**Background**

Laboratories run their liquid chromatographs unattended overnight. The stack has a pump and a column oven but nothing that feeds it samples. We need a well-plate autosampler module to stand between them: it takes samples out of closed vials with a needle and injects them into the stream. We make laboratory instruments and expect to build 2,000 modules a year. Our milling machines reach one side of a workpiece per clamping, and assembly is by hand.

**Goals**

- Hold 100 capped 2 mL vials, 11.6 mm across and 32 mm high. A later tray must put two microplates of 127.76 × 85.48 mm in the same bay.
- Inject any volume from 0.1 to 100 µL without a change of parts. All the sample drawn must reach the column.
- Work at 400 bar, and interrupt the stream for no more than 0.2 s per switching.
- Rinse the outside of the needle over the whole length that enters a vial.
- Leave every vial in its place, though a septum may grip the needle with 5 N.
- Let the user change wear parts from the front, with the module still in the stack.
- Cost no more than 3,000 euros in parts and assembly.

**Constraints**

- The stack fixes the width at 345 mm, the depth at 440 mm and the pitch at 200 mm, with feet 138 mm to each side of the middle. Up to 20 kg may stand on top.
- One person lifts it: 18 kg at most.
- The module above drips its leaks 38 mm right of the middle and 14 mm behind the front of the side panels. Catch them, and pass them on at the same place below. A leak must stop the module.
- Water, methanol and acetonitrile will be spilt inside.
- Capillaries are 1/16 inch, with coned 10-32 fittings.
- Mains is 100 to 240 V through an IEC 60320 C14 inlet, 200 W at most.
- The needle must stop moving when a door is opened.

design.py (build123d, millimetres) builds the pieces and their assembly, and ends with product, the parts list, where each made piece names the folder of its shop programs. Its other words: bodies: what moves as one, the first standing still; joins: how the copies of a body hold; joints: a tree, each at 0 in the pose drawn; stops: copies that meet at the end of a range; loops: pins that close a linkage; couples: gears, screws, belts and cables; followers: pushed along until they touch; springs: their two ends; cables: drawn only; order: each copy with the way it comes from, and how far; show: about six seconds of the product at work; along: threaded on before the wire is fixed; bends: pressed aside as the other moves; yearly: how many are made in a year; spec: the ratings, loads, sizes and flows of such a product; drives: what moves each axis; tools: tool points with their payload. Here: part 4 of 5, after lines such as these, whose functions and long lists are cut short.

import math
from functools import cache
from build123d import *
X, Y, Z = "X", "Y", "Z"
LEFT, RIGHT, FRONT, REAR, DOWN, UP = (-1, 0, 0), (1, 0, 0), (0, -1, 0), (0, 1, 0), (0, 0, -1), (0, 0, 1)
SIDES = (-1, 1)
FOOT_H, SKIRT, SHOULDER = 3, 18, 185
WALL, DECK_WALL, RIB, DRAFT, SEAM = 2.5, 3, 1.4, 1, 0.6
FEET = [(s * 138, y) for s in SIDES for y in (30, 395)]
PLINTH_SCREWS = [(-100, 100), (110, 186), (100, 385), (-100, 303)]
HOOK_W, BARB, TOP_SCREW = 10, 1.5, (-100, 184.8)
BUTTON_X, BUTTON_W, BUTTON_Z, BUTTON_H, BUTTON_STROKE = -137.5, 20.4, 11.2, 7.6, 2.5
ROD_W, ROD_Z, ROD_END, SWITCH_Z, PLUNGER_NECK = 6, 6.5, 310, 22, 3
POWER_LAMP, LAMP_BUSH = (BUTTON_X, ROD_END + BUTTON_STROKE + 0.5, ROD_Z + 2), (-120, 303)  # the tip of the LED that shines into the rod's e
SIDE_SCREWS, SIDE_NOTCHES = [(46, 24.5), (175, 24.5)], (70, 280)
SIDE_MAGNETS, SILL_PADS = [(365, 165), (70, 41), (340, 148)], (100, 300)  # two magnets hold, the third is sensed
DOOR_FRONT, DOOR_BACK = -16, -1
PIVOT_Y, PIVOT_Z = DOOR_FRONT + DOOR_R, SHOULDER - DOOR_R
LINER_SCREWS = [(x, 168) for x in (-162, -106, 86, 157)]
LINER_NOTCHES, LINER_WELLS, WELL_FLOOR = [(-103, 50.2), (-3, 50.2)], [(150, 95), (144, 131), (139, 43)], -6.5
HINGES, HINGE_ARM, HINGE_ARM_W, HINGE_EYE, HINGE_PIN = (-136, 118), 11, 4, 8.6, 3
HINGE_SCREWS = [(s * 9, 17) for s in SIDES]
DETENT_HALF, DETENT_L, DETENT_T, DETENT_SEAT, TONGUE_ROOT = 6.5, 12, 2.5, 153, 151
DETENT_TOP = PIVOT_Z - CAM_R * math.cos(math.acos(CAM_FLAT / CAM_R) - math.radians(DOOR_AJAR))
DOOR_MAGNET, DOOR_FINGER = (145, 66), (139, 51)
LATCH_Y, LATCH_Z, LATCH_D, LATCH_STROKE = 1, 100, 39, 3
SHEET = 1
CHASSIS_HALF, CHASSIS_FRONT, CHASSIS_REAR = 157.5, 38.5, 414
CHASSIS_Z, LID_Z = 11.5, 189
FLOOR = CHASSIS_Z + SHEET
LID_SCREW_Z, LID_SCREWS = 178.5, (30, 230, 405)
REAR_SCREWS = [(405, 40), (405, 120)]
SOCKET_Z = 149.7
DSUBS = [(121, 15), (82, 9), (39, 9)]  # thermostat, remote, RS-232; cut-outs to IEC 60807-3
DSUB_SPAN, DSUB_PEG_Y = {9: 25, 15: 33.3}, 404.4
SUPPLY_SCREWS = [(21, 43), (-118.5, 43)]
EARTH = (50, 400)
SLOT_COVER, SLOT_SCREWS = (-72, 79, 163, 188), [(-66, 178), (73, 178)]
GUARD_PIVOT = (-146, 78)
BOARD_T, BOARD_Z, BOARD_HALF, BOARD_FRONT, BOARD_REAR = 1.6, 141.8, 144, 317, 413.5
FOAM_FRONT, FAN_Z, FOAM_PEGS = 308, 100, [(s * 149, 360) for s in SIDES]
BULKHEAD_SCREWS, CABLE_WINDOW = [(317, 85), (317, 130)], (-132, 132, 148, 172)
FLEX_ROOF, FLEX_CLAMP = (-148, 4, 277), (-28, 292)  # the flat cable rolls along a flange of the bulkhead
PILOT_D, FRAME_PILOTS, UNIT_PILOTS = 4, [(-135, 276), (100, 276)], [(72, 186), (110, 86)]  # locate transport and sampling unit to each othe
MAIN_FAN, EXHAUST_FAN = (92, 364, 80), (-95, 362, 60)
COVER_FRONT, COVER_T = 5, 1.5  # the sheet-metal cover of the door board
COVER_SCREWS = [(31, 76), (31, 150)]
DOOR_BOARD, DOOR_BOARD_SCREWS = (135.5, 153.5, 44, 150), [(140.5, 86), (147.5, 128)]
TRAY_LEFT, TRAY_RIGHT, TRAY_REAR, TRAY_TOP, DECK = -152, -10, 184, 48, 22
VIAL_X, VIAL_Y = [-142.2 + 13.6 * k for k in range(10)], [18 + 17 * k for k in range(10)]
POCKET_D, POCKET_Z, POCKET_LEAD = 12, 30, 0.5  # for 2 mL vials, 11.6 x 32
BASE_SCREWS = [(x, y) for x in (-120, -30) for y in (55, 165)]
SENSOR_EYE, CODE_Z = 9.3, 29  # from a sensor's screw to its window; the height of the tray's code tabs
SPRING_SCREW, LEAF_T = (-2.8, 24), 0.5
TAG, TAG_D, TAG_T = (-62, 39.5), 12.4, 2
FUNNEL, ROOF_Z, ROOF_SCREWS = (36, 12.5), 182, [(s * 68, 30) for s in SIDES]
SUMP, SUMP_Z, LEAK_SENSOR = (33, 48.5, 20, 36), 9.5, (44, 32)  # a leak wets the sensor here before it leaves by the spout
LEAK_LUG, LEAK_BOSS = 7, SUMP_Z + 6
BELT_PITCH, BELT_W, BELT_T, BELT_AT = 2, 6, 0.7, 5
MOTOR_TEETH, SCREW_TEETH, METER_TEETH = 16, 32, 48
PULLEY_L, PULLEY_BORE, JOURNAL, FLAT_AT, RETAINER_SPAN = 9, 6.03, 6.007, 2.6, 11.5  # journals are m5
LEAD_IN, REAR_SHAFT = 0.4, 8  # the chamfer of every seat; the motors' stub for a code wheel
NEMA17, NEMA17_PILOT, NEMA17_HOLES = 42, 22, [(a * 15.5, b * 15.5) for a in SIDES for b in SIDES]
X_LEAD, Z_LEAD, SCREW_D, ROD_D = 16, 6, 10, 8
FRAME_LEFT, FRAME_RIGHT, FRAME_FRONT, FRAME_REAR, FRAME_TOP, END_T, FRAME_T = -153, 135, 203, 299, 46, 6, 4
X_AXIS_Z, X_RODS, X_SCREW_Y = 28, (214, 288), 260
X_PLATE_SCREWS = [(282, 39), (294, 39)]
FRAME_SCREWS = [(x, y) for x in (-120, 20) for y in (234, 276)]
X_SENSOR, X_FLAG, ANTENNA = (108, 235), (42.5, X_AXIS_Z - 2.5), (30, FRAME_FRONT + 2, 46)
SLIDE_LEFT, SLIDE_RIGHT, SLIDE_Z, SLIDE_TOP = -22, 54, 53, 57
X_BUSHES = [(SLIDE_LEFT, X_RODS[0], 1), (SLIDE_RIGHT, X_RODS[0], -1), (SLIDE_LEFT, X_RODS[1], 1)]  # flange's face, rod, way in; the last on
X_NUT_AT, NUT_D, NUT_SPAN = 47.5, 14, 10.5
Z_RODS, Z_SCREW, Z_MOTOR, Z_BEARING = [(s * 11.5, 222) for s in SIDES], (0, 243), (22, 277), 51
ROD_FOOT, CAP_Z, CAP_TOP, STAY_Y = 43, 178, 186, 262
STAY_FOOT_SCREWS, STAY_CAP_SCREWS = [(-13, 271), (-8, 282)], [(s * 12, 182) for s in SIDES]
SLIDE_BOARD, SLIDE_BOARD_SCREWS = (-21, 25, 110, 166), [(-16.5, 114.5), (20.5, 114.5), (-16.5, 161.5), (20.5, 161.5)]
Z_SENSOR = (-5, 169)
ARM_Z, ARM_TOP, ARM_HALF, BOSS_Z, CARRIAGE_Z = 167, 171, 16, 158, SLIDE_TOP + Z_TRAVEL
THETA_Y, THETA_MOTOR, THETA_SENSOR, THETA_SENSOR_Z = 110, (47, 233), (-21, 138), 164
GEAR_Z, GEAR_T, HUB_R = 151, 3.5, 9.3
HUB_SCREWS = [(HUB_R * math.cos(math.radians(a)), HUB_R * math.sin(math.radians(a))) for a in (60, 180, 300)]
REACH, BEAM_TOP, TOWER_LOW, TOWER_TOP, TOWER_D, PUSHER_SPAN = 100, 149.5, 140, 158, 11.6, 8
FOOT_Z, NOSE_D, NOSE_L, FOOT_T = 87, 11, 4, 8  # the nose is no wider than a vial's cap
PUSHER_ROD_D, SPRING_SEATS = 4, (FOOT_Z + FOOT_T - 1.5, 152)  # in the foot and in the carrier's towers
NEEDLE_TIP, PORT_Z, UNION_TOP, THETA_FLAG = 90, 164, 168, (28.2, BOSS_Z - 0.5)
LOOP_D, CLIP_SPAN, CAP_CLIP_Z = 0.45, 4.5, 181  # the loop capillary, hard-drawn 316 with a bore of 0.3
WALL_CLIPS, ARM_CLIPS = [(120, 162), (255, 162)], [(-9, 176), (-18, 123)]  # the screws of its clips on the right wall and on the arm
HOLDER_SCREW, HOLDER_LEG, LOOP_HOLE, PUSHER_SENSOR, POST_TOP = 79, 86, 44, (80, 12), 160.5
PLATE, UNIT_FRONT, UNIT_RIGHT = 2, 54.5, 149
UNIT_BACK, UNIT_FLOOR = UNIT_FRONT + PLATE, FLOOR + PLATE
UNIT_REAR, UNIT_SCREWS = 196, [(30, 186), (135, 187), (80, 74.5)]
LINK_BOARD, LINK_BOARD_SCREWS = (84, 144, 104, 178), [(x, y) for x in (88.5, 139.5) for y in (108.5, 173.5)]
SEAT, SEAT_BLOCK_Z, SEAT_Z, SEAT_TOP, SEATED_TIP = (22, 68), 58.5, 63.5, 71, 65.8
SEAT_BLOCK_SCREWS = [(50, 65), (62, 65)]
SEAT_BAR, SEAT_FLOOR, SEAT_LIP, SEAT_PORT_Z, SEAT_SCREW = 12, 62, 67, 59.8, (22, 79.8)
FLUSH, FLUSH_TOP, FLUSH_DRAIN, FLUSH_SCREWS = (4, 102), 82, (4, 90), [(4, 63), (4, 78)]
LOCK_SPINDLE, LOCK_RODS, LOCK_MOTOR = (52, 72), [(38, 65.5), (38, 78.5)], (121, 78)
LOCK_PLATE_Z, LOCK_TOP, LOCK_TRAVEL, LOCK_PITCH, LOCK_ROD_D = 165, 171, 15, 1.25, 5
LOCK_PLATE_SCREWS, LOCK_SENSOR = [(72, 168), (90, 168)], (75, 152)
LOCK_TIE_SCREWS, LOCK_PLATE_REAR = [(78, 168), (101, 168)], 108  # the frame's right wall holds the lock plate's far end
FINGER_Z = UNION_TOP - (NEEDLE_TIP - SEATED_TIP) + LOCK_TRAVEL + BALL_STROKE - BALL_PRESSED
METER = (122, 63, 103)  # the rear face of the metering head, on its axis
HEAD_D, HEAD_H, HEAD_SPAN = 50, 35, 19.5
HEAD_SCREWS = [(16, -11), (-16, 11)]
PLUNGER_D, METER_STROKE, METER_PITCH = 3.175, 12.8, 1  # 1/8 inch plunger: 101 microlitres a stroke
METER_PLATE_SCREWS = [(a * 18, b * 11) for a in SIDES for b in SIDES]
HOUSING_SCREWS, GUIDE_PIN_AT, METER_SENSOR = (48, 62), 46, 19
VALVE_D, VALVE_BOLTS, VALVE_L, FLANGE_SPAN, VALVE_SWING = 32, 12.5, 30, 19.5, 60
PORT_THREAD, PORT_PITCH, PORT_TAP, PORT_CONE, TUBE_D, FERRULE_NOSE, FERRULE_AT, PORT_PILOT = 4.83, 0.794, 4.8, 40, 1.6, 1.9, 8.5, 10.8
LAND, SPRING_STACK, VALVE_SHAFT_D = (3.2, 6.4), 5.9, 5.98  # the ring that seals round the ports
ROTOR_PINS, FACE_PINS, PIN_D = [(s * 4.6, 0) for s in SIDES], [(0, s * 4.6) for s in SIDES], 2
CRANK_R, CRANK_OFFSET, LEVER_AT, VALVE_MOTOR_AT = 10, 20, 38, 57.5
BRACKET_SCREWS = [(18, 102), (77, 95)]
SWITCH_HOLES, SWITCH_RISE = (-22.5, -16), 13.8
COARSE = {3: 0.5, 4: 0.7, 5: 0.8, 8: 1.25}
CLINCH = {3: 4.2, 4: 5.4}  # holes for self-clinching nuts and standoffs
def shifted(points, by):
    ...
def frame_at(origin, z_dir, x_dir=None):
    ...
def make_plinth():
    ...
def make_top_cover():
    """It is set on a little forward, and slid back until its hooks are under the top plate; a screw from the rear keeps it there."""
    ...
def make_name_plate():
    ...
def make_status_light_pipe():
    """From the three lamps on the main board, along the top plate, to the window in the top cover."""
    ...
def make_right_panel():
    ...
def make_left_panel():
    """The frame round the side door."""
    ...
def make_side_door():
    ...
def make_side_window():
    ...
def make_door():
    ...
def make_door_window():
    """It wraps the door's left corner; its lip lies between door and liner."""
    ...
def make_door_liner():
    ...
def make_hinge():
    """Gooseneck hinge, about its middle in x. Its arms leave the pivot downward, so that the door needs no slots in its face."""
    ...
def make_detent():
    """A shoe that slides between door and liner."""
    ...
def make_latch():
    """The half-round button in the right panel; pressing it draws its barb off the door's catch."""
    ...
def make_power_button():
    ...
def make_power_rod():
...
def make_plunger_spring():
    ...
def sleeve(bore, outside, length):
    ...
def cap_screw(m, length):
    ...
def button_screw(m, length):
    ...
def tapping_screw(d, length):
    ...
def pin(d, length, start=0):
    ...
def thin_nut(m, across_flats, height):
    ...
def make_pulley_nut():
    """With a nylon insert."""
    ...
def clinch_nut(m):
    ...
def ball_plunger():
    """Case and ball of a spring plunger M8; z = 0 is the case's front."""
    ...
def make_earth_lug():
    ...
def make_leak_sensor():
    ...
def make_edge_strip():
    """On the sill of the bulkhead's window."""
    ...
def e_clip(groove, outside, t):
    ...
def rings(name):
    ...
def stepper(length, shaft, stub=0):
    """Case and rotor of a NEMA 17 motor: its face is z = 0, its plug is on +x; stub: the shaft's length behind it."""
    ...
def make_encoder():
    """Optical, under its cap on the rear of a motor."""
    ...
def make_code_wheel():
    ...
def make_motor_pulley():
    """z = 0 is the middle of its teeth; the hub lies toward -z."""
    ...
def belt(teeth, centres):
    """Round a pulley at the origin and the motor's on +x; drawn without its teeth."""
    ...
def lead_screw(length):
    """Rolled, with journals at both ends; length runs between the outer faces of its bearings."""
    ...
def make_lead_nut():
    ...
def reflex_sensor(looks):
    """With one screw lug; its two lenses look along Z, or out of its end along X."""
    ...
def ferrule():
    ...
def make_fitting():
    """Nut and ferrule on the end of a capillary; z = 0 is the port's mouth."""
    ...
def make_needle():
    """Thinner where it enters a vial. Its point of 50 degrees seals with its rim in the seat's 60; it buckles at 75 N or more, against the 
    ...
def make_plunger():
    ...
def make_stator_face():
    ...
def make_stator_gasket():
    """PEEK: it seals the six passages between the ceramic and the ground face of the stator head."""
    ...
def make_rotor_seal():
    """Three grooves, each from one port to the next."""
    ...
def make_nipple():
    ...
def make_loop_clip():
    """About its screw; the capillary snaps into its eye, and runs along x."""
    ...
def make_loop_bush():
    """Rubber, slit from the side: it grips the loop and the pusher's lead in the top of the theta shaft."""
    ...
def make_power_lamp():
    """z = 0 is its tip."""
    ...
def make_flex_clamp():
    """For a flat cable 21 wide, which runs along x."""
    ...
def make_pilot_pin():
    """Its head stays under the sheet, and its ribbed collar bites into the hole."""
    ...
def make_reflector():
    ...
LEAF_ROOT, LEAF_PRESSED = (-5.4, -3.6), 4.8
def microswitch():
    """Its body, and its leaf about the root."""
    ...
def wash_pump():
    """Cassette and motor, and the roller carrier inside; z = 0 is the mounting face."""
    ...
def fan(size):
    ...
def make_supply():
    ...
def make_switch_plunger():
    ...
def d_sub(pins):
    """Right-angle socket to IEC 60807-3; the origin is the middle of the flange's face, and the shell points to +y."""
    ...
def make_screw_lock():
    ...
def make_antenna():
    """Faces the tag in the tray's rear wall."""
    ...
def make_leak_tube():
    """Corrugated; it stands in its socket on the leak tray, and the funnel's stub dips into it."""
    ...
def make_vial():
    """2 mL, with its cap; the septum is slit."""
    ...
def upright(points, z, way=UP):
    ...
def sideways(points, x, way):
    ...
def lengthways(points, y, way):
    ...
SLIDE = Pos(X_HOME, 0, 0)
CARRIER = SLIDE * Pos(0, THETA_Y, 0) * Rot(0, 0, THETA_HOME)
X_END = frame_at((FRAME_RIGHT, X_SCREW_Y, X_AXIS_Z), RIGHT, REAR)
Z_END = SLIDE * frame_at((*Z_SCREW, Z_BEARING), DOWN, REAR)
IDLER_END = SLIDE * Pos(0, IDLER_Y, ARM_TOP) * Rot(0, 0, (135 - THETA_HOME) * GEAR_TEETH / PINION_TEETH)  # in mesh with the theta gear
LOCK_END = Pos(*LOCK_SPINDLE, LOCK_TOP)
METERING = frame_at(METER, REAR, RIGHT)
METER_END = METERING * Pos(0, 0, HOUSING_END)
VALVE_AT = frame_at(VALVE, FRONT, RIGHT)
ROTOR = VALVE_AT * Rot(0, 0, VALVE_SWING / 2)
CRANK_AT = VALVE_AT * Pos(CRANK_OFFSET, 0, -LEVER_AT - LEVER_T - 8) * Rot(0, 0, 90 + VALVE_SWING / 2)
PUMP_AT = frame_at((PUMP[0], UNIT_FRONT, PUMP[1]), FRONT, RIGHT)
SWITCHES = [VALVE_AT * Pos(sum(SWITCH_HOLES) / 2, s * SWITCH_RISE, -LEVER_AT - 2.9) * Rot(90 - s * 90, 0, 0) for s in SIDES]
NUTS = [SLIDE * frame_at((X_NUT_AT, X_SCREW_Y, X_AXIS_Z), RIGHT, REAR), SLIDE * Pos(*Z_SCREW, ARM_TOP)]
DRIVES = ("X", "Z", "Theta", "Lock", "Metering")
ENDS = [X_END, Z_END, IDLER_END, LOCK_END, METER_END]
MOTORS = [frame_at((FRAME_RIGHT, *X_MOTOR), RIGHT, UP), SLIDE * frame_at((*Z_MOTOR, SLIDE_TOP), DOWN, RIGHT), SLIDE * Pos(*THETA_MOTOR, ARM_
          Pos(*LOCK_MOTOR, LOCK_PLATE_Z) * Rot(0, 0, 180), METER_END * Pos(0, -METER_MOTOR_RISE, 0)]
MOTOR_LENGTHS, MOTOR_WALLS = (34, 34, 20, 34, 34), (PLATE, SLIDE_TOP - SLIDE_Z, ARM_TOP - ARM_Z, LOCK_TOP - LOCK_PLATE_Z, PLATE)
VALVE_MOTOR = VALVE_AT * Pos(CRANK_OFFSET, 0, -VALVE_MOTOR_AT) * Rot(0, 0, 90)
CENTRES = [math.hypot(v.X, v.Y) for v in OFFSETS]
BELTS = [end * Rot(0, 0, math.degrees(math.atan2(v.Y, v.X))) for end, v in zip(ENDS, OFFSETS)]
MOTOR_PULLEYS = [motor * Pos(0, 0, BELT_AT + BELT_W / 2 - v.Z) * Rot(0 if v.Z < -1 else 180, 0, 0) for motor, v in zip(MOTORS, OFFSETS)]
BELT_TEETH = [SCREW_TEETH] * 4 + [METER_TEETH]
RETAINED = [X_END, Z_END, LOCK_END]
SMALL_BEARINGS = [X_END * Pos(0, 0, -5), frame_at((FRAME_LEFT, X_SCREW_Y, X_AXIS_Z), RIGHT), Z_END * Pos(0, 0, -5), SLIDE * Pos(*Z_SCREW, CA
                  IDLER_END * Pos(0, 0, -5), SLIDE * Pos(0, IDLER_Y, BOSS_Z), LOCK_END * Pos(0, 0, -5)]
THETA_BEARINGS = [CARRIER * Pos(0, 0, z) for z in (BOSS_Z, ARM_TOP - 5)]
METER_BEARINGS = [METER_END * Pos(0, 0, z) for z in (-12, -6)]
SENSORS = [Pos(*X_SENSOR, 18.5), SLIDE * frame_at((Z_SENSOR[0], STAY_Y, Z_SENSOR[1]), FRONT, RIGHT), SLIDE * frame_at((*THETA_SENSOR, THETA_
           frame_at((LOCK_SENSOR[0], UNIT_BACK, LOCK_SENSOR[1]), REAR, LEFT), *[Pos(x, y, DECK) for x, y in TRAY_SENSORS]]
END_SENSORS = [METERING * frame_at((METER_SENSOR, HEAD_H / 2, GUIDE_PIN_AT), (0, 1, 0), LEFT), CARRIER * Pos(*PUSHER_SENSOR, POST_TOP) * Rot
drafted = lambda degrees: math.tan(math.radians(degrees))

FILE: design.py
REFLECTORS = [SLIDE * frame_at((X_FLAG[0], X_SENSOR[1], X_FLAG[1]), DOWN, REAR), SLIDE * frame_at((Z_SENSOR[0] + SENSOR_EYE, THETA_MOTOR[1] + 21 - (Z_SENSOR[1] - ARM_Z) * drafted(2 * DRAFT), Z_SENSOR[1]), (0, 1, drafted(2 * DRAFT)), RIGHT),
              CARRIER * Pos(THETA_FLAG[0], 0, THETA_FLAG[1])]
ANTENNA_AT = SLIDE * frame_at((ANTENNA[0], ANTENNA[1] + (SLIDE_Z - ANTENNA[2]) * drafted(DRAFT), ANTENNA[2]), (0, -1, -drafted(DRAFT)), RIGHT)
ENCODERS = [MOTORS[k] * Pos(0, 0, -MOTOR_LENGTHS[k]) for k in range(3)]
X_BUSH_PLACES = [SLIDE * frame_at((x, y, X_AXIS_Z), (way, 0, 0), REAR) for x, y, way in X_BUSHES]
# The loop's clips, from the metering head on: two on the right wall, one behind and one before the column cap, two on the arm
LOOP_CLIPS = (sideways(WALL_CLIPS, CHASSIS_HALF - SHEET, LEFT) + [SLIDE * frame_at((0, y, CAP_CLIP_Z), way, LEFT) for y, way in ((STAY_Y + PLATE, REAR), (213, FRONT))]
              + [SLIDE * frame_at((x, y, ARM_TOP), UP, along) for (x, y), along in zip(ARM_CLIPS, (FRONT, REAR))])
SHAFT_TOP = FLANGE_Z + THETA_SHAFT[-1][1]
FLEX_AT = frame_at((*FLEX_CLAMP, LID_Z - 0.5 - SHEET), DOWN, RIGHT)
WEEP_AT = METERING * frame_at(WEEP, (0, 1, 0))
# Self-clinching M3 nuts, by the sheet that takes them; each stands on the face away from its screw.
INNER_FLANGE = CHASSIS_HALF - 2 * SHEET
SHEET_NUTS = {
    "Chassis": upright(PLINTH_SCREWS, FLOOR) + sideways(SIDE_SCREWS, SHEET - CHASSIS_HALF, RIGHT) + sideways(WALL_CLIPS, CHASSIS_HALF, RIGHT),
    "Bulkhead": [place for s in SIDES for place in sideways(BULKHEAD_SCREWS, s * INNER_FLANGE, (-s, 0, 0))],
    "Rear panel": [place for s in SIDES for place in sideways(REAR_SCREWS, s * INNER_FLANGE, (-s, 0, 0))] + lengthways(SLOT_SCREWS + [GUARD_PIVOT], CHASSIS_REAR, FRONT),
    "Top plate": ([place for s in SIDES for place in sideways([(y, LID_SCREW_Z) for y in LID_SCREWS], s * INNER_FLANGE, (-s, 0, 0))]
                  + [place for x in HINGES for place in upright(shifted(HINGE_SCREWS, (x, 0)), LID_Z, DOWN)]),
    "Sensor cover": sideways(COVER_SCREWS, CHASSIS_HALF - SHEET - COVER_T, LEFT),
    "Sampling frame": lengthways(PUMP_SCREWS, UNIT_BACK, REAR) + lengthways([LOCK_SENSOR], UNIT_FRONT, FRONT) + upright(BRACKET_SCREWS, FLOOR, DOWN),
    "Valve bracket": lengthways(FLANGE_SCREWS, BRACKET_Y[0] + PLATE, REAR),
    "Column stay": [SLIDE * place for place in lengthways([Z_SENSOR], STAY_Y + PLATE, REAR)],
}
NUT_PLACES = [(sheet, place) for sheet, places in SHEET_NUTS.items() for place in places]
# Fittings in valve ports 1, 2, 4, 5 and 6, in the metering head's top and bottom, at the needle, and at the seat
PORT_PLACES = [VALVE_AT * frame_at(at, out) for at, out in PORTS]
FITTINGS = ([PORT_PLACES[k] for k in (0, 1, 3, 4, 5)] + [METERING * frame_at(at, tuple(-k for k in along)) for at, along in HEAD_PORTS]
            + [CARRIER * frame_at((UNION_X[0], 0, PORT_Z), LEFT, REAR), frame_at(SEAT_PORT[0], FRONT, RIGHT)])
VIAL = (VIAL_X[6], VIAL_Y[0])

if __name__ == "__main__":
    motor, rotor = stepper(34, 20, REAR_SHAFT)
    flat_motor, flat_rotor = stepper(20, 20, REAR_SHAFT)
    valve_motor, valve_rotor = stepper(60, 12)
    pump, rollers = wash_pump()
    switch, switch_leaf = microswitch()
    plunger_case, plunger_ball = ball_plunger()
    sensor, end_sensor, pulley_nut, theta_spacer = reflex_sensor(Z), reflex_sensor(X), make_pulley_nut(), make_theta_spacer()
    hinge, screw_pulley, retainer, encoder, motor_pulley = make_hinge(), pulley(SCREW_TEETH), make_retainer(), make_encoder(), make_motor_pulley()
    x_rod, z_rod, lock_rod, pusher_rod, pusher_spring = make_x_rod(), make_z_rod(), make_lock_rod(), make_pusher_rod(), make_pusher_spring()
    lead_nut, fitting, small_socket, screw_lock = make_lead_nut(), make_fitting(), d_sub(9), make_screw_lock()
    inner_696, outer_696 = rings("696")
    inner_626, outer_626 = rings("626")
    inner_6801, outer_6801 = rings("6801")
    m3x6, m3x8, m3x10 = (button_screw(3, length) for length in (6, 8, 10))
    bush, detent, detent_spring, code_wheel = lathe_piece(bush_profile(ROD_D + 0.04)), make_detent(), make_detent_spring(), make_code_wheel()
    pilot_pin, reflector, loop_clip = make_pilot_pin(), make_reflector(), make_loop_clip()
    cable_bush = lathe_piece([(2.6, -1), (7, -1), (7, 0), (5.04, 0), (5.04, 7), (2.6, 7)])
    standoff_8, face_screws = sleeve(3, CLINCH[3], 8), [[m * Pos(x, y, wall) for x, y in NEMA17_HOLES] for m, wall in zip(MOTORS, MOTOR_WALLS)]
    here = Location()
    assembly = Compound(children=[
        here * make_plinth(),  # Plinth-1
        *[place * pin(20, FOOT_H, -FOOT_H) for place in upright(FEET, FOOT_H)],  # Foot
        here * make_power_rod(),  # Power rod-1
        here * make_power_button(),  # Power button-1
        frame_at(POWER_LAMP, REAR) * make_power_lamp(),  # Power lamp-1
        here * make_chassis(),  # Chassis-1
        *[place * clinch_nut(3) for sheet, place in NUT_PLACES],  # Clinch nut
        *[place * clinch_nut(4) for place in upright(FLOOR_SCREWS, CHASSIS_Z, DOWN)],  # Floor nut
        *[place * pilot_pin for place in upright(FRAME_PILOTS + UNIT_PILOTS, CHASSIS_Z)],  # Pilot pin
        Pos(*EARTH, FLOOR) * make_earth_lug(),  # Earth lug-1
        Pos(*EARTH, FLOOR + 0.8) * button_screw(4, 6),  # Earth screw-1
        *[place * m3x6 for place in upright(PLINTH_SCREWS, CHASSIS_Z - WALL, DOWN)],  # Plinth screw
        here * make_supply(),  # Power supply-1
        frame_at((BUTTON_X, ROD_END, SWITCH_Z), REAR) * make_switch_plunger(),  # Mains switch plunger-1
        here * make_bulkhead(),  # Bulkhead-1
        here * make_edge_strip(),  # Edge strip-1
        FLEX_AT * make_flex_clamp(),  # Flat cable clamp-1
        *[place * m3x6 for s in SIDES for place in sideways(BULKHEAD_SCREWS, s * CHASSIS_HALF, (s, 0, 0))],  # Bulkhead screw
        here * make_lower_foam(),  # Lower foam-1
        Pos(*MAIN_FAN[:2], FAN_Z) * fan(MAIN_FAN[2]),  # Main fan-1
        Pos(*EXHAUST_FAN[:2], FAN_Z) * fan(EXHAUST_FAN[2]),  # Exhaust fan-1
        Pos(-BOARD_HALF, BOARD_FRONT, BOARD_Z) * make_main_board(),  # Main board-1
        Pos(DSUBS[0][0], CHASSIS_REAR, SOCKET_Z) * d_sub(15),  # Thermostat socket-1
        *[Pos(x, CHASSIS_REAR, SOCKET_Z) * small_socket for x, pins in DSUBS[1:]],  # Serial socket
        *[place * screw_lock for place in lengthways([(x + s * DSUB_SPAN[pins] / 2, SOCKET_Z) for x, pins in DSUBS for s in SIDES], CHASSIS_REAR + SHEET, REAR)],  # Screw lock
        here * make_upper_foam(),  # Upper foam-1
        here * make_rear_panel(),  # Rear panel-1
        *[place * m3x6 for s in SIDES for place in sideways(REAR_SCREWS, s * CHASSIS_HALF, (s, 0, 0))],  # Rear panel screw
        *[place * button_screw(4, 8) for place in lengthways(SUPPLY_SCREWS, CHASSIS_REAR + SHEET, REAR)],  # Supply screw
        here * make_slot_cover(),  # Slot cover-1
        here * make_inlet_guard(),  # Inlet guard-1
        *[place * m3x6 for place in lengthways(SLOT_SCREWS + [GUARD_PIVOT], CHASSIS_REAR + 2 * SHEET, REAR)],  # Slot screw
        here * make_sensor_cover(),  # Sensor cover-1
        *[place * standoff_8 for place in lengthways(DOOR_BOARD_SCREWS, COVER_FRONT, REAR)],  # Door board standoff
        frame_at((DOOR_BOARD[1], COVER_FRONT + 8, DOOR_BOARD[2]), REAR, LEFT) * make_door_board(),  # Door board-1
        *[place * m3x6 for place in lengthways(DOOR_BOARD_SCREWS, COVER_FRONT + 8 + BOARD_T, REAR)],  # Door board screw
        *[place * button_screw(3, 5) for place in sideways(COVER_SCREWS, CHASSIS_HALF, RIGHT)],  # Sensor cover screw
        here * make_tray_base(),  # Tray base-1
        *[place * button_screw(4, 6) for place in upright(BASE_SCREWS, FLOOR + WALL)],  # Tray base screw
        Pos(*SPRING_SCREW, DECK) * make_tray_spring(),  # Tray spring-1

        Pos(*SPRING_SCREW, DECK + LEAF_T) * tapping_screw(2.9, 6.5),  # Tray spring screw-1
        here * make_tray(),  # Tray-1
        lengthways([TAG], TRAY_REAR, REAR)[0] * pin(TAG_D, TAG_T),  # Tray tag-1
        Pos(*VIAL, POCKET_Z) * make_vial(),  # Vial-1
        here * make_leak_tray(),  # Leak tray-1
        Pos(*LEAK_SENSOR, LEAK_BOSS) * make_leak_sensor(),  # Leak sensor-1
        Pos(LEAK_SENSOR[0] + LEAK_LUG, LEAK_SENSOR[1], LEAK_BOSS + 1) * tapping_screw(2.2, 6.5),  # Leak sensor screw-1
        here * make_leak_tube(),  # Leak tube-1
        here * make_top_plate(),  # Top plate-1
        *[place * m3x6 for s in SIDES for place in sideways([(y, LID_SCREW_Z) for y in LID_SCREWS], s * CHASSIS_HALF, (s, 0, 0))],  # Top plate screw
        here * make_leak_roof(),  # Leak roof-1
        *[place * tapping_screw(2.9, 6.5) for place in upright(ROOF_SCREWS, LID_Z + SHEET)],  # Leak roof screw
        Pos(*FUNNEL, ROOF_Z) * make_funnel(),  # Funnel-1
        *[place * loop_clip for place in LOOP_CLIPS],  # Loop clip
        *[place * Pos(0, 0, 1) * button_screw(3, 5) for place in LOOP_CLIPS[:2] + LOOP_CLIPS[3:]],  # Clip screw
        LOOP_CLIPS[2] * Pos(0, 0, 1) * m3x8,  # Long clip screw-1
        here * make_right_panel(),  # Right panel-1
        here * make_latch(),  # Latch-1
        frame_at((CHASSIS_HALF, LATCH_Y + 10, LATCH_Z), RIGHT) * make_latch_spring(),  # Latch spring-1
        here * make_left_panel(),  # Left panel-1
        *[place * button_screw(3, 5) for place in sideways(SIDE_SCREWS, -CHASSIS_HALF - WALL, LEFT)],  # Left panel screw
        here * make_side_door(),  # Side door-1
        here * make_side_window(),  # Side window-1
        *[place * pin(10, 5) for place in sideways(SIDE_MAGNETS, -CHASSIS_HALF, LEFT)],  # Side door magnet
        here * make_top_cover(),  # Top cover-1
        lengthways([TOP_SCREW], CHASSIS_REAR + SHEET, REAR)[0] * tapping_screw(2.9, 6.5),  # Top cover screw-1
        here * make_name_plate(),  # Name plate-1
        here * make_status_light_pipe(),  # Status light pipe-1
        here * make_door(),  # Door-1
        here * make_door_window(),  # Door window-1
        here * make_door_liner(),  # Door liner-1
        *[place * tapping_screw(2.2, 9.5) for place in lengthways(LINER_SCREWS, DOOR_BACK, REAR)],  # Liner screw
        *[place * tapping_screw(2.2, 6.5) for place in lengthways(LINER_NOTCHES + LINER_WELLS, WELL_FLOOR, REAR)],  # Sunk liner screw
        lengthways([DOOR_MAGNET], COVER_FRONT - 1, FRONT)[0] * pin(6, 3),  # Door magnet-1
        *[Pos(x, PIVOT_Y, DETENT_TOP) * detent for x in HINGES],  # Detent
        *[Pos(x, PIVOT_Y, DETENT_SEAT) * detent_spring for x in HINGES],  # Detent spring
        *[Pos(x, 0, 0) * hinge for x in HINGES],  # Hinge
        *[frame_at((x - 20, PIVOT_Y, PIVOT_Z), RIGHT) * pin(HINGE_PIN, 40) for x in HINGES],  # Hinge pin
        *[place * m3x6 for x in HINGES for place in upright(shifted(HINGE_SCREWS, (x, 0)), LID_Z + SHEET + WALL)],  # Hinge screw
        # the drives
        *[MOTORS[k] * motor for k in (0, 1, 3, 4)],  # Stepper motor
        *[MOTORS[k] * rotor for k in (0, 1, 3, 4)],  # Stepper rotor
        MOTORS[2] * flat_motor,  # Theta motor-1
        MOTORS[2] * flat_rotor,  # Theta rotor-1
        *[place * code_wheel for place in ENCODERS],  # Code wheel
        *[place * encoder for place in ENCODERS],  # Encoder
        *[place * m3x6 for place in face_screws[0]],  # X motor screw
        *[place * m3x8 for place in face_screws[1]],  # Z motor screw
        *[place * m3x8 for place in face_screws[2]],  # Theta motor screw
        *[place * m3x10 for place in face_screws[3]],  # Lock motor screw
        *[place * m3x6 for place in face_screws[4]],  # Metering motor screw
        *[place * motor_pulley for place in MOTOR_PULLEYS],  # Motor pulley
        *[end * screw_pulley for end in ENDS[:4]],  # Screw pulley
        METER_END * pulley(METER_TEETH),  # Metering pulley-1
        *[end * Pos(0, 0, PULLEY_L) * pulley_nut for end in ENDS],  # Pulley nut
        BELTS[0] * belt(BELT_TEETH[0], CENTRES[0]),  # X belt-1
        BELTS[1] * belt(BELT_TEETH[1], CENTRES[1]),  # Z belt-1
        BELTS[2] * belt(BELT_TEETH[2], CENTRES[2]),  # Theta belt-1
        BELTS[3] * belt(BELT_TEETH[3], CENTRES[3]),  # Lock belt-1
        BELTS[4] * belt(BELT_TEETH[4], CENTRES[4]),  # Metering belt-1
        *[place * inner_696 for place in SMALL_BEARINGS],  # Bearing inner ring
        *[place * outer_696 for place in SMALL_BEARINGS],  # Bearing outer ring
        *[end * retainer for end in RETAINED],  # Retainer
        *[end * Pos(s * RETAINER_SPAN, 0, SHEET) * m3x6 for end in RETAINED for s in SIDES],  # Retainer screw
        *[place * sensor for place in SENSORS],  # Sensor
        *[place * end_sensor for place in END_SENSORS],  # End sensor
        *[place * reflector for place in REFLECTORS],  # Reflector
        *[place * Pos(0, 0, 4.5) * m3x8 for place in SENSORS[:4] + END_SENSORS[:1]],  # Sensor screw
        *[place * Pos(0, 0, 4.5) * tapping_screw(2.9, 13) for place in SENSORS[4:] + END_SENSORS[1:]],  # Sensor tapping screw
        # transport
        here * make_transport_frame(),  # Transport frame-1
        *[place * button_screw(4, 8) for place in upright(FRAME_SCREWS, FLOOR + FRAME_T)],  # Transport screw
        *[frame_at((FRAME_LEFT, y, X_AXIS_Z), RIGHT) * x_rod for y in X_RODS],  # X rod
        *[place * pin(3, 8, -8) for place in upright([(FRAME_RIGHT - END_T / 2, y) for y in X_RODS], X_AXIS_Z + ROD_D / 2 + 8)],  # X rod screw
        frame_at((FRAME_RIGHT, X_SENSOR[1], 21), LEFT) * cable_bush,  # Cable bush-1
        Pos(*LAMP_BUSH, CHASSIS_Z) * cable_bush,  # Cable bush-2
        here * make_x_motor_plate(),  # X motor plate-1
        *[place * m3x8 for place in sideways(X_PLATE_SCREWS, FRAME_RIGHT + PLATE, RIGHT)],  # X plate screw
        X_END * lead_screw(FRAME_RIGHT - FRAME_LEFT),  # X lead screw-1
        NUTS[0] * lead_nut,  # X lead nut-1
        Z_END * lead_screw(CAP_TOP - Z_BEARING),  # Z lead screw-1
        NUTS[1] * lead_nut,  # Z lead nut-1
        *[nut * Pos(s * NUT_SPAN, 0, 4) * m3x8 for nut in NUTS for s in SIDES],  # Lead nut screw
        SLIDE * make_x_slide(),  # X slide-1
        ANTENNA_AT * make_antenna(),  # Tag antenna-1
        *[place * bush for place in X_BUSH_PLACES[:2]],  # X bush
        X_BUSH_PLACES[2] * make_x_slider(),  # X slider-1
        *[SLIDE * Pos(x, y, ROD_FOOT) * z_rod for x, y in Z_RODS],  # Z rod
        SLIDE * make_column_cap(),  # Column cap-1
        *[SLIDE * frame_at((x, y - ROD_D / 2 - 5, (CAP_Z + CAP_TOP) / 2), FRONT) * pin(3, 5, -5) for x, y in Z_RODS],  # Z rod screw
        SLIDE * make_column_stay(),  # Column stay-1
        *[SLIDE * place * m3x6 for place in upright(STAY_FOOT_SCREWS, SLIDE_TOP + PLATE)],  # Stay foot screw
        *[SLIDE * place * m3x8 for place in lengthways(STAY_CAP_SCREWS, STAY_Y + PLATE, REAR)],  # Stay cap screw
        *[SLIDE * place * standoff_8 for place in lengthways(SLIDE_BOARD_SCREWS, STAY_Y, REAR)],  # Slide board standoff
        SLIDE * frame_at((SLIDE_BOARD[1], STAY_Y + 8, SLIDE_BOARD[2]), REAR, LEFT) * make_slide_board(),  # Slide board-1
        *[SLIDE * place * m3x6 for place in lengthways(SLIDE_BOARD_SCREWS, STAY_Y + 8 + BOARD_T, REAR)],  # Slide board screw
        SLIDE * make_z_arm(),  # Z arm-1
        *[SLIDE * place * bush for place in upright(Z_RODS, CARRIAGE_Z) + upright(Z_RODS, CAP_Z, DOWN)],  # Z bush
        IDLER_END * make_theta_pinion(),  # Theta pinion-1
        IDLER_END * Pos(0, 0, -5 - SPACER_L) * make_pinion_spacer(),  # Pinion spacer-1
        CARRIER * Pos(0, 0, FLANGE_Z) * make_theta_shaft(),  # Theta shaft-1
        *[place * inner_6801 for place in THETA_BEARINGS],  # Theta bearing inner ring
        *[place * outer_6801 for place in THETA_BEARINGS],  # Theta bearing outer ring
        *[place * Pos(0, 0, 5) * theta_spacer for place in THETA_BEARINGS],  # Theta spacer
        CARRIER * Pos(0, 0, ARM_TOP + SPACER_L) * thin_nut(12, 18, 6),  # Theta nut-1
        CARRIER * Pos(0, 0, SHAFT_TOP) * make_loop_bush(),  # Loop bush-1
        CARRIER * Pos(0, 0, GEAR_Z) * make_theta_gear(),  # Theta gear-1
        CARRIER * make_needle_carrier(),  # Needle carrier-1
        *[CARRIER * place * m3x10 for place in upright(HUB_SCREWS, BEAM_TOP - 2, DOWN)],  # Carrier screw
        CARRIER * Pos(REACH, 0, FOOT_Z) * make_pusher_foot(),  # Pusher foot-1
        *[CARRIER * Pos(x, y, FOOT_Z + NOSE_L) * pusher_rod for x, y in PUSHER_RODS],  # Pusher rod
        *[CARRIER * Pos(x, y, SPRING_SEATS[0]) * pusher_spring for x, y in PUSHER_RODS],  # Pusher spring
        *[CARRIER * Pos(x, y, TOWER_TOP) * Rot(0, 0, 180) * e_clip(3.2, 7, 0.6) for x, y in PUSHER_RODS],  # Pusher clip
        CARRIER * make_needle_holder(),  # Needle holder-1
        CARRIER * Pos(HOLDER_SCREW, 0, BEAM_TOP + PLATE) * tapping_screw(2.9, 9.5),  # Needle holder screw-1
        CARRIER * make_needle_union(),  # Needle union-1
        CARRIER * Pos(REACH, 0, NEEDLE_TIP) * make_needle(),  # Needle-1
        # sampling unit
        here * make_sampling_frame(),  # Sampling frame-1
        *[place * button_screw(4, 6) for place in upright(UNIT_SCREWS, UNIT_FLOOR)],  # Sampling unit screw
        *[place * standoff_8 for place in upright(LINK_BOARD_SCREWS, FLOOR)],  # Connector board standoff
        Pos(LINK_BOARD[0], LINK_BOARD[2], FLOOR + 8) * make_connector_board(),  # Connector board-1
        *[place * m3x6 for place in upright(LINK_BOARD_SCREWS, FLOOR + 8 + BOARD_T)],  # Connector board screw
        PUMP_AT * pump,  # Wash pump-1
        PUMP_AT * rollers,  # Wash pump rotor-1
        *[place * m3x8 for place in lengthways(PUMP_SCREWS, UNIT_FRONT - 3, FRONT)],  # Wash pump screw
        here * make_seat_block(),  # Seat block-1
        here * make_seat_union(),  # Seat union-1
        Pos(*SEAT_SCREW, UNION_HEAD) * m3x10,  # Seat screw-1
        Pos(*SEAT, 0) * make_seat_body(),  # Seat body-1
        Pos(*SEAT, 0) * make_needle_seat(),  # Needle seat-1
        here * make_flush_port(),  # Flush port-1
        *[place * m3x8 for place in upright(FLUSH_SCREWS, SEAT_Z + 2.5)],  # Flush port screw
        *[Pos(x, y, SEAT_BLOCK_Z) * lock_rod for x, y in LOCK_RODS],  # Lock rod
        *[Pos(x, y, LOCK_STOP) * e_clip(4, 9, 0.7) for x, y in LOCK_RODS],  # Lock clip
        here * make_lock_arm(),  # Lock arm-1
        Pos(*SEAT, FINGER_Z) * plunger_case,  # Ball plunger-1
        Pos(*SEAT, FINGER_Z) * plunger_ball,  # Plunger ball-1
        Pos(*SEAT, FINGER_TOP) * thin_nut(8, 13, 4),  # Ball plunger nut-1
        here * make_lock_plate(),  # Lock plate-1
        LOCK_END * make_lock_spindle(),  # Lock spindle-1
        *[place * m3x8 for place in lengthways(SEAT_BLOCK_SCREWS + LOCK_PLATE_SCREWS, UNIT_FRONT, FRONT)],  # Lock frame screw
        *[place * m3x8 for place in sideways(LOCK_TIE_SCREWS, UNIT_RIGHT, RIGHT)],  # Lock tie screw
        METERING * make_metering_housing(),  # Metering housing-1
        *[place * button_screw(4, 8) for place in sideways([(METER[1] + s, METER[2]) for s in HOUSING_SCREWS], UNIT_RIGHT, RIGHT)],  # Housing screw
        METER_END * make_metering_spindle(),  # Metering spindle-1
        *[place * inner_626 for place in METER_BEARINGS],  # Metering bearing inner ring
        *[place * outer_626 for place in METER_BEARINGS],  # Metering bearing outer ring
        METERING * make_metering_motor_plate(),  # Metering motor plate-1
        *[METER_END * Pos(x, y, PLATE) * m3x8 for x, y in METER_PLATE_SCREWS],  # Metering plate screw
        METERING * make_metering_nut(),  # Metering nut-1
        METERING * frame_at((0, 4.4, GUIDE_PIN_AT), (0, 1, 0)) * pin(4, 16),  # Guide pin-1
        METERING * make_plunger(),  # Plunger-1
        METERING * Pos(0, 0, 5.5) * make_plunger_spring(),  # Plunger spring-1
        METERING * make_metering_adapter(),  # Metering adapter-1
        WEEP_AT * make_nipple(),  # Drain nipple-1
        METERING * make_support_ring(),  # Support ring-1
        METERING * Pos(0, 0, -4.5) * sleeve(PLUNGER_D, 6.48, 3),  # Plunger seal-1
        METERING * make_metering_head(),  # Metering head-1
        *[METERING * place * cap_screw(3, 16) for place in upright(HEAD_SCREWS, -12, DOWN)],  # Head screw
        *[METERING * place * cap_screw(4, 50) for place in upright([(s * HEAD_SPAN, 0) for s in SIDES], -12, DOWN)],  # Long head screw
        here * make_valve_bracket(),  # Valve bracket-1
        *[place * m3x6 for place in upright(BRACKET_SCREWS, UNIT_FLOOR + PLATE)],  # Valve bracket screw
        VALVE_MOTOR * valve_motor,  # Valve motor-1
        VALVE_MOTOR * Rot(0, 0, VALVE_SWING / 2) * valve_rotor,  # Valve motor rotor-1
        *[VALVE_MOTOR * Pos(x, y, PLATE) * m3x6 for x, y in NEMA17_HOLES],  # Valve motor screw
        CRANK_AT * make_valve_crank(),  # Valve crank-1
        CRANK_AT * Pos(CRANK_R, 0, 1) * pin(4, 12),  # Crank pin-1
        CRANK_AT * frame_at((-2 - 8, 0, 3.75), LEFT) * pin(3, 8, -8),  # Crank screw-1
        VALVE_AT * make_valve_body(),  # Valve body-1
        *[VALVE_AT * Pos(s * FLANGE_SPAN, 0, 3 - VALVE_L) * cap_screw(3, 8) for s in SIDES],  # Valve flange screw
        VALVE_AT * frame_at((0, 0, STACK_TOP - SPRING_STACK), DOWN, RIGHT) * make_pressure_screw(),  # Pressure screw-1
        VALVE_AT * Pos(0, 0, STACK_TOP - SPRING_STACK) * sleeve(6.2, 12.5, SPRING_STACK),  # Disc springs-1
        VALVE_AT * Pos(0, 0, STACK_TOP) * sleeve(6.04, 12, 4.5),  # Thrust bearing-1
        ROTOR * make_valve_shaft(),  # Valve shaft-1
        *[ROTOR * Pos(x, y, -8.5) * pin(PIN_D, 5) for x, y in ROTOR_PINS],  # Rotor pin
        ROTOR * make_rotor_seal(),  # Rotor seal-1
        ROTOR * make_valve_lever(),  # Valve lever-1
        ROTOR * frame_at((0, -6, -LEVER_AT - LEVER_T / 2), (0, 1, 0)) * pin(LEVER_PIN + 0.04, 12),  # Lever pin-1
        VALVE_AT * Pos(0, 0, -8) * sleeve(13, 17.08, 2),  # Isolation seal-1
        VALVE_AT * make_stator_ring(),  # Stator ring-1
        VALVE_AT * make_stator_face(),  # Stator face-1
        VALVE_AT * make_stator_gasket(),  # Stator gasket-1
        *[VALVE_AT * Pos(x, y, -2.5) * pin(PIN_D, 5) for x, y in FACE_PINS],  # Stator pin
        VALVE_AT * make_stator_head(),  # Stator head-1
        *[VALVE_AT * Pos(x, y, BOLT_SEAT) * cap_screw(3, 25) for x, y in BOLTS],  # Stator screw
        *[VALVE_AT * place * sleeve(2, CLINCH[3], 8) for s in SIDES for place in upright([(x, s * SWITCH_RISE) for x in SWITCH_HOLES], -VALVE_L, DOWN)],  # Switch standoff
        *[place * switch for place in SWITCHES],  # End switch
        *[place * Pos(*LEAF_ROOT) * Rot(0, 0, angle) * switch_leaf for place, angle in zip(SWITCHES, (LEAF_PRESSED, 0))],  # End switch leaf
        *[VALVE_AT * place * cap_screw(2, 10) for s in SIDES for place in upright([(x, s * SWITCH_RISE) for x in SWITCH_HOLES], -LEVER_AT - 5.8, DOWN)],  # Switch screw
        *[place * fitting for place in FITTINGS],  # Fitting
        PORT_PLACES[2] * lathe_piece(ferrule() + [(6.5, 3.5), (6.5, 7), (0, 7)]),  # Port plug-1
    ])


# ---------------------------------------------------------------- product
def copies(name, *numbers):
    """copies("Pin", 3) are Pin-1 to Pin-3; copies("Pin", 2, 5) are Pin-2 to Pin-5."""
    first, last = (1, *numbers) if len(numbers) == 1 else numbers
    return [f"{name}-{k}" for k in range(first, last + 1)]


def ones(*names):
    return [f"{name}-1" for name in names]


def point(place, x=0, y=0, z=0):
    return [round(v, 3) for v in (place * Pos(x, y, z)).position]


def heading(place, x=0, y=0, z=1):
    return [round(b - a, 4) for a, b in zip((place * Pos(0, 0, 0)).position, (place * Pos(x, y, z)).position)]


def thread(t):
    return {"male": t["male"], "d": t["d"], "pitch": t["pitch"], "from": [0, 0, t["start"]], "to": [0, 0, t["end"]]}


def made(material, finish, *names, **more):
    return {name: {"folder": name.lower().replace(" ", "_"), "material": material, "finish": finish, **more} for name in names}


def bought(size, *names, **more):
    return {name: {"bought": size, **more} for name in names}


def put(names, way=None, travel=30, **more):
    names = [names] if isinstance(names, str) else names
    return {"put": names, **({"from": list(way), "travel": travel} if way else {}), **more}


def group(name, *steps):
    return {"group": name, "steps": list(steps)}


def bearing(kind, k):
    return [f"{kind} inner ring-{k}", f"{kind} outer ring-{k}"]


def nuts_in(sheet):
    return [f"Clinch nut-{k}" for k, (host, place) in enumerate(NUT_PLACES, 1) if host == sheet]


def against(way):
    return [-k for k in way]


CABINET, SMOKED, BLACK, STAINLESS, ZINC, CAST = "#e2e0d5 plastic", "#55556a clear", "#17171a plastic", "stainless steel", "zinc steel", "aluminium"
MOTOR_THREADS = [{"male": False, "d": 3, "pitch": 0.5, "from": [x, y, 0], "to": [x, y, -4.5]} for x, y in NEMA17_HOLES]

PORT_MALE = [{"male": True, "d": PORT_THREAD, "pitch": PORT_PITCH, "from": [0, 0, 3], "to": [0, 0, 0.2 - PORT_TAP]}]
STEPPER, FLAT_STEPPER = "stepper motor NEMA 17 x 34, double shaft, 1.8 deg, 1.0 A, 0.28 Nm", "stepper motor NEMA 17 x 20, double shaft, 1.8 deg, 0.8 A, 0.13 Nm"
VALVE_STEPPER, SUPPLY_UNIT = "stepper motor NEMA 17 x 60, 1.8 deg, 3 V 1.7 A, 0.65 Nm", "power supply 100-240 V to 24 V 200 W, cased and earthed, with fused C14 inlet and push switch"
X_SET, Z_SET = (f"lead screw 10 x {lead}, rolled stainless, with acetal flange nut" for lead in (X_LEAD, Z_LEAD))
WASH_PUMP, END_SWITCH = "peristaltic pump 6 mL/min with stepper motor 24 V 0.4 A", "microswitch with leaf, 30 V 0.1 A"
BALL_PLUNGER, ENCODER_KIT = "spring plunger M8 x 16 with ball, reinforced spring, 36 to 60 N over 1.5 mm", "optical encoder kit, 400 lines, 5 V, with adhesive base and a code wheel on a moulded push-on hub"
STATOR_SET = "stator face assembly for six ports: lapped ceramic on a PEEK gasket"
DRIVE_MOTORS = ["Stepper motor-1", "Stepper motor-2", "Theta motor-1", "Stepper motor-3", "Stepper motor-4"]
DRIVE_ROTORS = [name.replace("motor", "rotor") for name in DRIVE_MOTORS]
DRIVE_PULLEYS = copies("Screw pulley", 4) + ["Metering pulley-1"]
DRIVE_SHAFTS = ones("X lead screw", "Z lead screw", "Theta pinion", "Lock spindle", "Metering spindle")
DRIVE_BODIES = ["x screw", "z screw", "theta pinion", "lock spindle", "metering spindle"]
DRIVE_HOSTS = ["frame", "slide", "arm", "frame", "frame"]
belt_length = lambda k: 2 * round(CENTRES[k] + (BELT_TEETH[k] + MOTOR_TEETH) * BELT_PITCH / 4 + ((BELT_TEETH[k] - MOTOR_TEETH) * BELT_PITCH / math.pi) ** 2 / 8 / CENTRES[k])

pieces = {
    **made("PC-ABS V0", CABINET, "Plinth", "Top cover", "Right panel", "Left panel", "Side door", "Door", "Door liner"),
    **made("PC-ABS", "#d9d6cc plastic", "Name plate", "Power button"),
    **made("PP", "#d9d6cc plastic", "Leak roof"),
    **made("PC", SMOKED, "Door window", "Side window"),
    **made("PC", "clear", "Status light pipe", "Power rod"),
    **made("acetal (POM)", "#d6d5d0 plastic", "Theta gear"),
    **made("PA6-GF30", "#d6d5d0 plastic", "Hinge"),
    **made("acetal (POM)", "#b9b8ba plastic", "Latch", "Detent"),
    **made("galvanised steel DX51D", ZINC, "Chassis", "Rear panel", "Top plate", "Slot cover", "Inlet guard", "Sampling frame", "Valve bracket", "X motor plate", "Metering motor plate", "Column stay", "Retainer"),
    **made("galvanised steel DX51D", "black paint", "Bulkhead"),
    **made("aluminium 5052-H32", CAST, "Sensor cover"),
    **made("foam", "#1c1c1c foam", "Lower foam", "Upper foam"),
    **made("PP", BLACK, "Tray base", "Flush port"),
    **made("PP", "#cfcdcd plastic", "Tray", "Leak tray"),
    **made("PP", "white plastic", "Funnel"),
    **made("stainless spring steel 301", STAINLESS, "Tray spring", flexible=True),
    **made("stainless spring steel 301", STAINLESS, "Latch spring", "Detent spring", "Pusher spring", "Plunger spring"),
    **made("aluminium A380", "black paint", "Transport frame", "X slide", "Z arm"),
    **made("aluminium 6061-T6", "black anodised", "Column cap", "Seat block", "Lock plate"),
    **made("aluminium 6061-T6", CAST, "Metering housing"),
    **made("hardened shaft steel", "steel", "X rod", "Z rod", "Lock rod"),
    **made("PA6-GF30", BLACK, "Needle carrier", "Pusher foot"),
    **made("stainless steel 303", STAINLESS, "Theta shaft", "Theta spacer", "Theta pinion", "Pinion spacer", "Pusher rod", "Valve shaft", "Stator ring", "Valve lever", "Valve crank", "Metering adapter", "Support ring"),
    **made("stainless steel 303", STAINLESS, "Lock spindle", threads=[thread(LOCK_THREAD), thread(JOURNAL_THREAD)]),
    **made("stainless steel 303", STAINLESS, "Metering spindle", threads=[thread(METER_THREAD), thread(JOURNAL_THREAD)]),
    **made("stainless steel 303", STAINLESS, "Valve body", threads=[thread(VALVE_THREAD)]),
    **made("stainless steel 316", STAINLESS, "Metering head", "Stator head", "Needle union", "Seat union"),
    **made("stainless steel 316", STAINLESS, "Seat body", threads=[thread(SEAT_THREAD)]),
    **made("stainless steel 304", STAINLESS, "Needle holder"),
    **made("brass C360", "brass", "Lock arm", threads=[{"male": False, "d": 8, "pitch": LOCK_PITCH, "from": [*LOCK_SPINDLE, LOCK_ARM_Z[0]], "to": [*LOCK_SPINDLE, LOCK_ARM_Z[1]]}]),
    **made("phosphor bronze", "bronze", "Metering nut", threads=[thread(NUT_THREAD)]),
    **made("phosphor bronze", "bronze", "Pressure screw", threads=[thread(PRESSURE_THREAD)]),
    **made("phosphor bronze", "bronze", "X slider"),
    **made("FR4", "green", "Main board", "Connector board", "Slide board", "Door board"),
    **bought("ISO7380 M3x5", "Sensor cover screw", "Left panel screw", "Clip screw"),
    **bought("ISO7380 M3x6", "Bulkhead screw", "Rear panel screw", "Slot screw", "Door board screw", "Top plate screw", "Hinge screw", "X motor screw", "Metering motor screw", "Retainer screw", "Stay foot screw",
             "Slide board screw", "Connector board screw", "Valve motor screw", "Valve bracket screw", "Plinth screw"),
    **bought("ISO7380 M3x8", "Z motor screw", "Theta motor screw", "Sensor screw", "X plate screw", "Lead nut screw", "Stay cap screw", "Lock frame screw", "Metering plate screw", "Wash pump screw",
             "Lock tie screw", "Flush port screw", "Long clip screw"),
    **bought("ISO7380 M3x10", "Lock motor screw", "Carrier screw", "Seat screw"),
    **bought("ISO7380 M4x6", "Tray base screw", "Sampling unit screw", "Earth screw"),
    **bought("ISO7380 M4x8", "Transport screw", "Supply screw", "Housing screw"),
    **bought("ISO4762 M2x10", "Switch screw"), **bought("ISO4762 M3x8", "Valve flange screw"), **bought("ISO4762 M3x16", "Head screw"),
    **bought("ISO4762 M3x25", "Stator screw"), **bought("ISO4762 M4x50", "Long head screw"),
    **bought("ISO4026 M3x5", "Z rod screw"), **bought("ISO4026 M3x8", "X rod screw", "Crank screw"),  # set screws, the pressure screw and the theta nut go in with threadlocker
    **bought("TAPPING 2.2x9.5", "Liner screw"), **bought("TAPPING 2.2x6.5", "Sunk liner screw", "Leak sensor screw"),
    **bought("TAPPING 2.9x6.5", "Tray spring screw", "Leak roof screw", "Top cover screw"), **bought("TAPPING 2.9x9.5", "Needle holder screw"), **bought("TAPPING 2.9x13", "Sensor tapping screw"),
    **bought("CLINCH M3", "Clinch nut"), **bought("CLINCH M4", "Floor nut"), **bought("ISO4035 M8", "Ball plunger nut"),
    **bought("ISO7040 M5", "Pulley nut"), **bought("ISO4035 M12x1", "Theta nut"), **bought("DIN6799 3.2", "Pusher clip"), **bought("DIN6799 4", "Lock clip"),
    **bought("ISO2338 2x5", "Rotor pin", "Stator pin"), **bought("ISO2338 4x12", "Crank pin"), **bought("ISO2338 4x16", "Guide pin"),
    **bought("grooved pin ISO 8742, 3 x 40", "Hinge pin", finish="steel", material="steel", grams=2.2),
    **bought("spring pin ISO 8752, 2.5 x 12", "Lever pin", finish=STAINLESS, material="stainless steel", grams=0.3),
    **bought("self-clinching pilot pin 4 x 6", "Pilot pin", finish=STAINLESS, material="stainless steel", grams=0.6),
    **bought("STANDOFF M3x8", "Door board standoff", "Slide board standoff", "Connector board standoff"),
    **bought("self-clinching standoff M2 x 8", "Switch standoff", finish=ZINC, material="steel", grams=0.7, threads=[{"male": False, "d": 2, "pitch": 0.4, "from": [0, 0, 0], "to": [0, 0, 8]}]),
    **bought("BEARING 696", "Bearing inner ring", "Bearing outer ring"),
    **bought("BEARING 626", "Metering bearing inner ring", "Metering bearing outer ring"),
    **bought("BEARING 6801", "Theta bearing inner ring", "Theta bearing outer ring"),
    **bought("FOOT 20x3", "Foot"), **bought("MAGNET 10x5", "Side door magnet"), **bought("MAGNET 6x3", "Door magnet"),
    **bought("sintered bronze flanged bush 8 x 12 x 8, ISO 2795", "X bush", "Z bush", finish="bronze", material="sintered bronze", grams=4.6),
    **bought("thrust ball bearing F6-12M", "Thrust bearing", finish="steel", material="steel", grams=2.2),
    **bought("disc springs DIN 2093 12.5 x 6.2 x 0.7, four nested pairs, 6.8 free, 1350 N as fitted", "Disc springs", finish="blackened steel", material="spring steel", grams=4),
    **bought(BALL_PLUNGER, "Ball plunger", finish=STAINLESS, material="stainless steel", grams=4, threads=[{"male": True, "d": 8, "pitch": COARSE[8], "from": [0, 0, 0], "to": [0, 0, 16]}]),
    **bought(BALL_PLUNGER, "Plunger ball", finish=STAINLESS, material="stainless steel", grams=0.4),
    **bought("spring-energised PTFE seal for a 1/8 inch plunger, 400 bar", "Plunger seal", finish="black plastic", material="PTFE", grams=0.2),
    **bought("spring-energised PTFE seal 13 x 17 x 2", "Isolation seal", finish="white plastic", material="PTFE", grams=0.4),
    **bought("ring terminal M4, toothed, for 1.5 mm2", "Earth lug", finish="steel", material="copper", grams=1),
    **bought("edge clip strip, self-gripping, for 1 mm sheet", "Edge strip", finish=BLACK, material="PA6", grams=2, flexible=True),
    **bought("flat cable clamp for 20 ways, self-adhesive", "Flat cable clamp", finish="grey plastic", material="PA6", grams=0.8),
    **bought("capillary clip with a screw lug", "Loop clip", finish="white plastic", material="PA6", grams=0.1),
    **bought("slit cable plug for a 6 mm hole, two ways", "Loop bush", finish="black rubber", material="rubber EPDM", grams=0.3),
    **bought("LED 3 mm, green, 10 mA, with lead", "Power lamp", finish="#3fae4a clear", material="epoxy", grams=0.3),
    **bought("reflective foil 6 x 3, self-adhesive", "Reflector", finish="aluminium", material="aluminium", grams=0.01),
    **bought(STEPPER, "Stepper motor", finish="black paint", material="steel", grams=185, threads=MOTOR_THREADS), **bought(STEPPER, "Stepper rotor", finish="steel", material="steel", grams=45),
    **bought(FLAT_STEPPER, "Theta motor", finish="black paint", material="steel", grams=115, threads=MOTOR_THREADS), **bought(FLAT_STEPPER, "Theta rotor", finish="steel", material="steel", grams=25),
    **bought(VALVE_STEPPER, "Valve motor", finish="black paint", material="steel", grams=380, threads=MOTOR_THREADS), **bought(VALVE_STEPPER, "Valve motor rotor", finish="steel", material="steel", grams=100),
    **bought(ENCODER_KIT, "Encoder", finish=BLACK, material="PC", grams=13), **bought(ENCODER_KIT, "Code wheel", finish=BLACK, material="PC", grams=0.6),
    **bought("timing pulley 2GT, 16 teeth, D-bore 5", "Motor pulley", finish="aluminium", material="aluminium", grams=4),
    **bought(f"timing pulley 2GT, {SCREW_TEETH} teeth, D-bore 6", "Screw pulley", finish="aluminium", material="aluminium", grams=6),
    **bought(f"timing pulley 2GT, {METER_TEETH} teeth, D-bore 6", "Metering pulley", finish="aluminium", material="aluminium", grams=14),
    **{f"{name} belt": {"bought": f"timing belt 2GT-{belt_length(k)}-6", "finish": "black rubber", "material": "rubber", "grams": 2} for k, name in enumerate(DRIVES)},
    **bought(X_SET, "X lead screw", finish=STAINLESS, material="stainless steel", grams=150, threads=[thread(JOURNAL_THREAD)]), **bought(X_SET, "X lead nut", finish="white plastic", material="acetal", grams=4),
    **bought(Z_SET, "Z lead screw", finish=STAINLESS, material="stainless steel", grams=70, threads=[thread(JOURNAL_THREAD)]), **bought(Z_SET, "Z lead nut", finish="white plastic", material="acetal", grams=4),
    **bought(SUPPLY_UNIT, "Power supply", finish=ZINC, material="steel", grams=1600,
             threads=[{"male": False, "d": 4, "pitch": 0.7, "from": [x, CHASSIS_REAR, z], "to": [x, CHASSIS_REAR - 9, z]} for x, z in SUPPLY_SCREWS]),
    **bought(SUPPLY_UNIT, "Mains switch plunger", finish=BLACK, material="PBT", grams=1),
    **bought("fan 80 x 80 x 25, 24 V 2 W, with speed signal", "Main fan", finish=BLACK, material="PBT", grams=85),
    **bought("fan 60 x 60 x 25, 24 V 1.5 W, with speed signal", "Exhaust fan", finish=BLACK, material="PBT", grams=55),
    **bought(WASH_PUMP, "Wash pump", finish="#eeeae2 plastic", material="PP", grams=190), **bought(WASH_PUMP, "Wash pump rotor", finish="steel", material="steel", grams=25),
    **bought(END_SWITCH, "End switch", finish=BLACK, material="PBT", grams=0.6), **bought(END_SWITCH, "End switch leaf", finish=STAINLESS, material="stainless steel", grams=0.1),
    **bought("reflective optical sensor 5 V, with lead", "Sensor", finish=BLACK, material="PC", grams=1.2),
    **bought("reflective optical sensor 5 V, end-looking, with lead", "End sensor", finish=BLACK, material="PC", grams=1.2),
    **{name: {"bought": f"D-sub socket, {pins}-way, right angle", "finish": "steel", "material": "PBT", "grams": pins,
              "threads": [{"male": False, "d": 3, "pitch": 0.5, "from": [s * DSUB_SPAN[pins] / 2, 0, 0], "to": [s * DSUB_SPAN[pins] / 2, -7, 0]} for s in SIDES]}
       for name, pins in (("Thermostat socket", 15), ("Serial socket", 9))},
    **bought("D-sub screw lock M3 x 6", "Screw lock", finish="steel", material="steel", grams=1, threads=[{"male": True, "d": 3, "pitch": 0.5, "from": [0, 0, 0], "to": [0, 0, -6]}]),
    **bought("cable bush for a 5 mm hole", "Cable bush", finish=BLACK, material="PA6", grams=0.2),
    **bought("RFID antenna coil 125 kHz on a ferrite sheet, self-adhesive", "Tag antenna", finish="copper", material="copper", grams=3),
    **bought("RFID disc tag 125 kHz, 12.4 x 2", "Tray tag", finish=BLACK, material="PC", grams=0.4),
    **bought("leak sensor, self-heated NTC thermistor 220 ohm in a sleeve with a lug, 5 V", "Leak sensor", finish="white plastic", material="PP", grams=1),
    **bought("corrugated tube 7 x 11, PP", "Leak tube", finish="#dcdcde plastic", material="PP", grams=5, flexible=True),
    **bought("capillary fitting 10-32 for 1/16 inch tube, 400 bar", "Fitting", finish=STAINLESS, material="stainless steel 316", grams=2, threads=PORT_MALE),
    **bought("blanking plug 10-32, 400 bar", "Port plug", finish=STAINLESS, material="stainless steel 316", grams=2, threads=PORT_MALE),
    **bought("hose nipple M5 for 3 mm tube", "Drain nipple", finish="white plastic", material="PP", grams=0.3, threads=[{"male": True, "d": 5, "pitch": COARSE[5], "from": [0, 0, 0], "to": [0, 0, -4]}]),
    **bought("needle tube 1.6 x 0.25, swaged to 1.0 and pointed", "Needle", finish=STAINLESS, material="stainless steel 316", grams=0.8),
    **bought("sapphire plunger 1/8 inch in a steel foot", "Plunger", finish="white", material="sapphire", grams=9),
    **bought(STATOR_SET, "Stator face", finish="white", material="ceramic", grams=1), **bought(STATOR_SET, "Stator gasket", finish="#b59a72 plastic", material="PEEK", grams=0.1),
    **bought("rotor seal for six ports, polyimide, lapped, 400 bar", "Rotor seal", finish="#6b4a26 plastic", material="polyimide", grams=0.5),
    **bought("needle seat insert 4 x 5 with a cone of 60 degrees, PEEK, 400 bar", "Needle seat", finish="#b59a72 plastic", material="PEEK", grams=0.08),
    **bought("sample vial 2 mL, 11.6 x 32, capped", "Vial", finish="clear", material="glass", grams=3, prop=True),
}

DOOR_SCREWS = copies("Liner screw", len(LINER_SCREWS)) + copies("Sunk liner screw", len(LINER_NOTCHES + LINER_WELLS))
SIDE_DOOR_MAGNETS, FLOOR_NUTS = copies("Side door magnet", len(SIDE_MAGNETS)), copies("Floor nut", len(FLOOR_SCREWS))
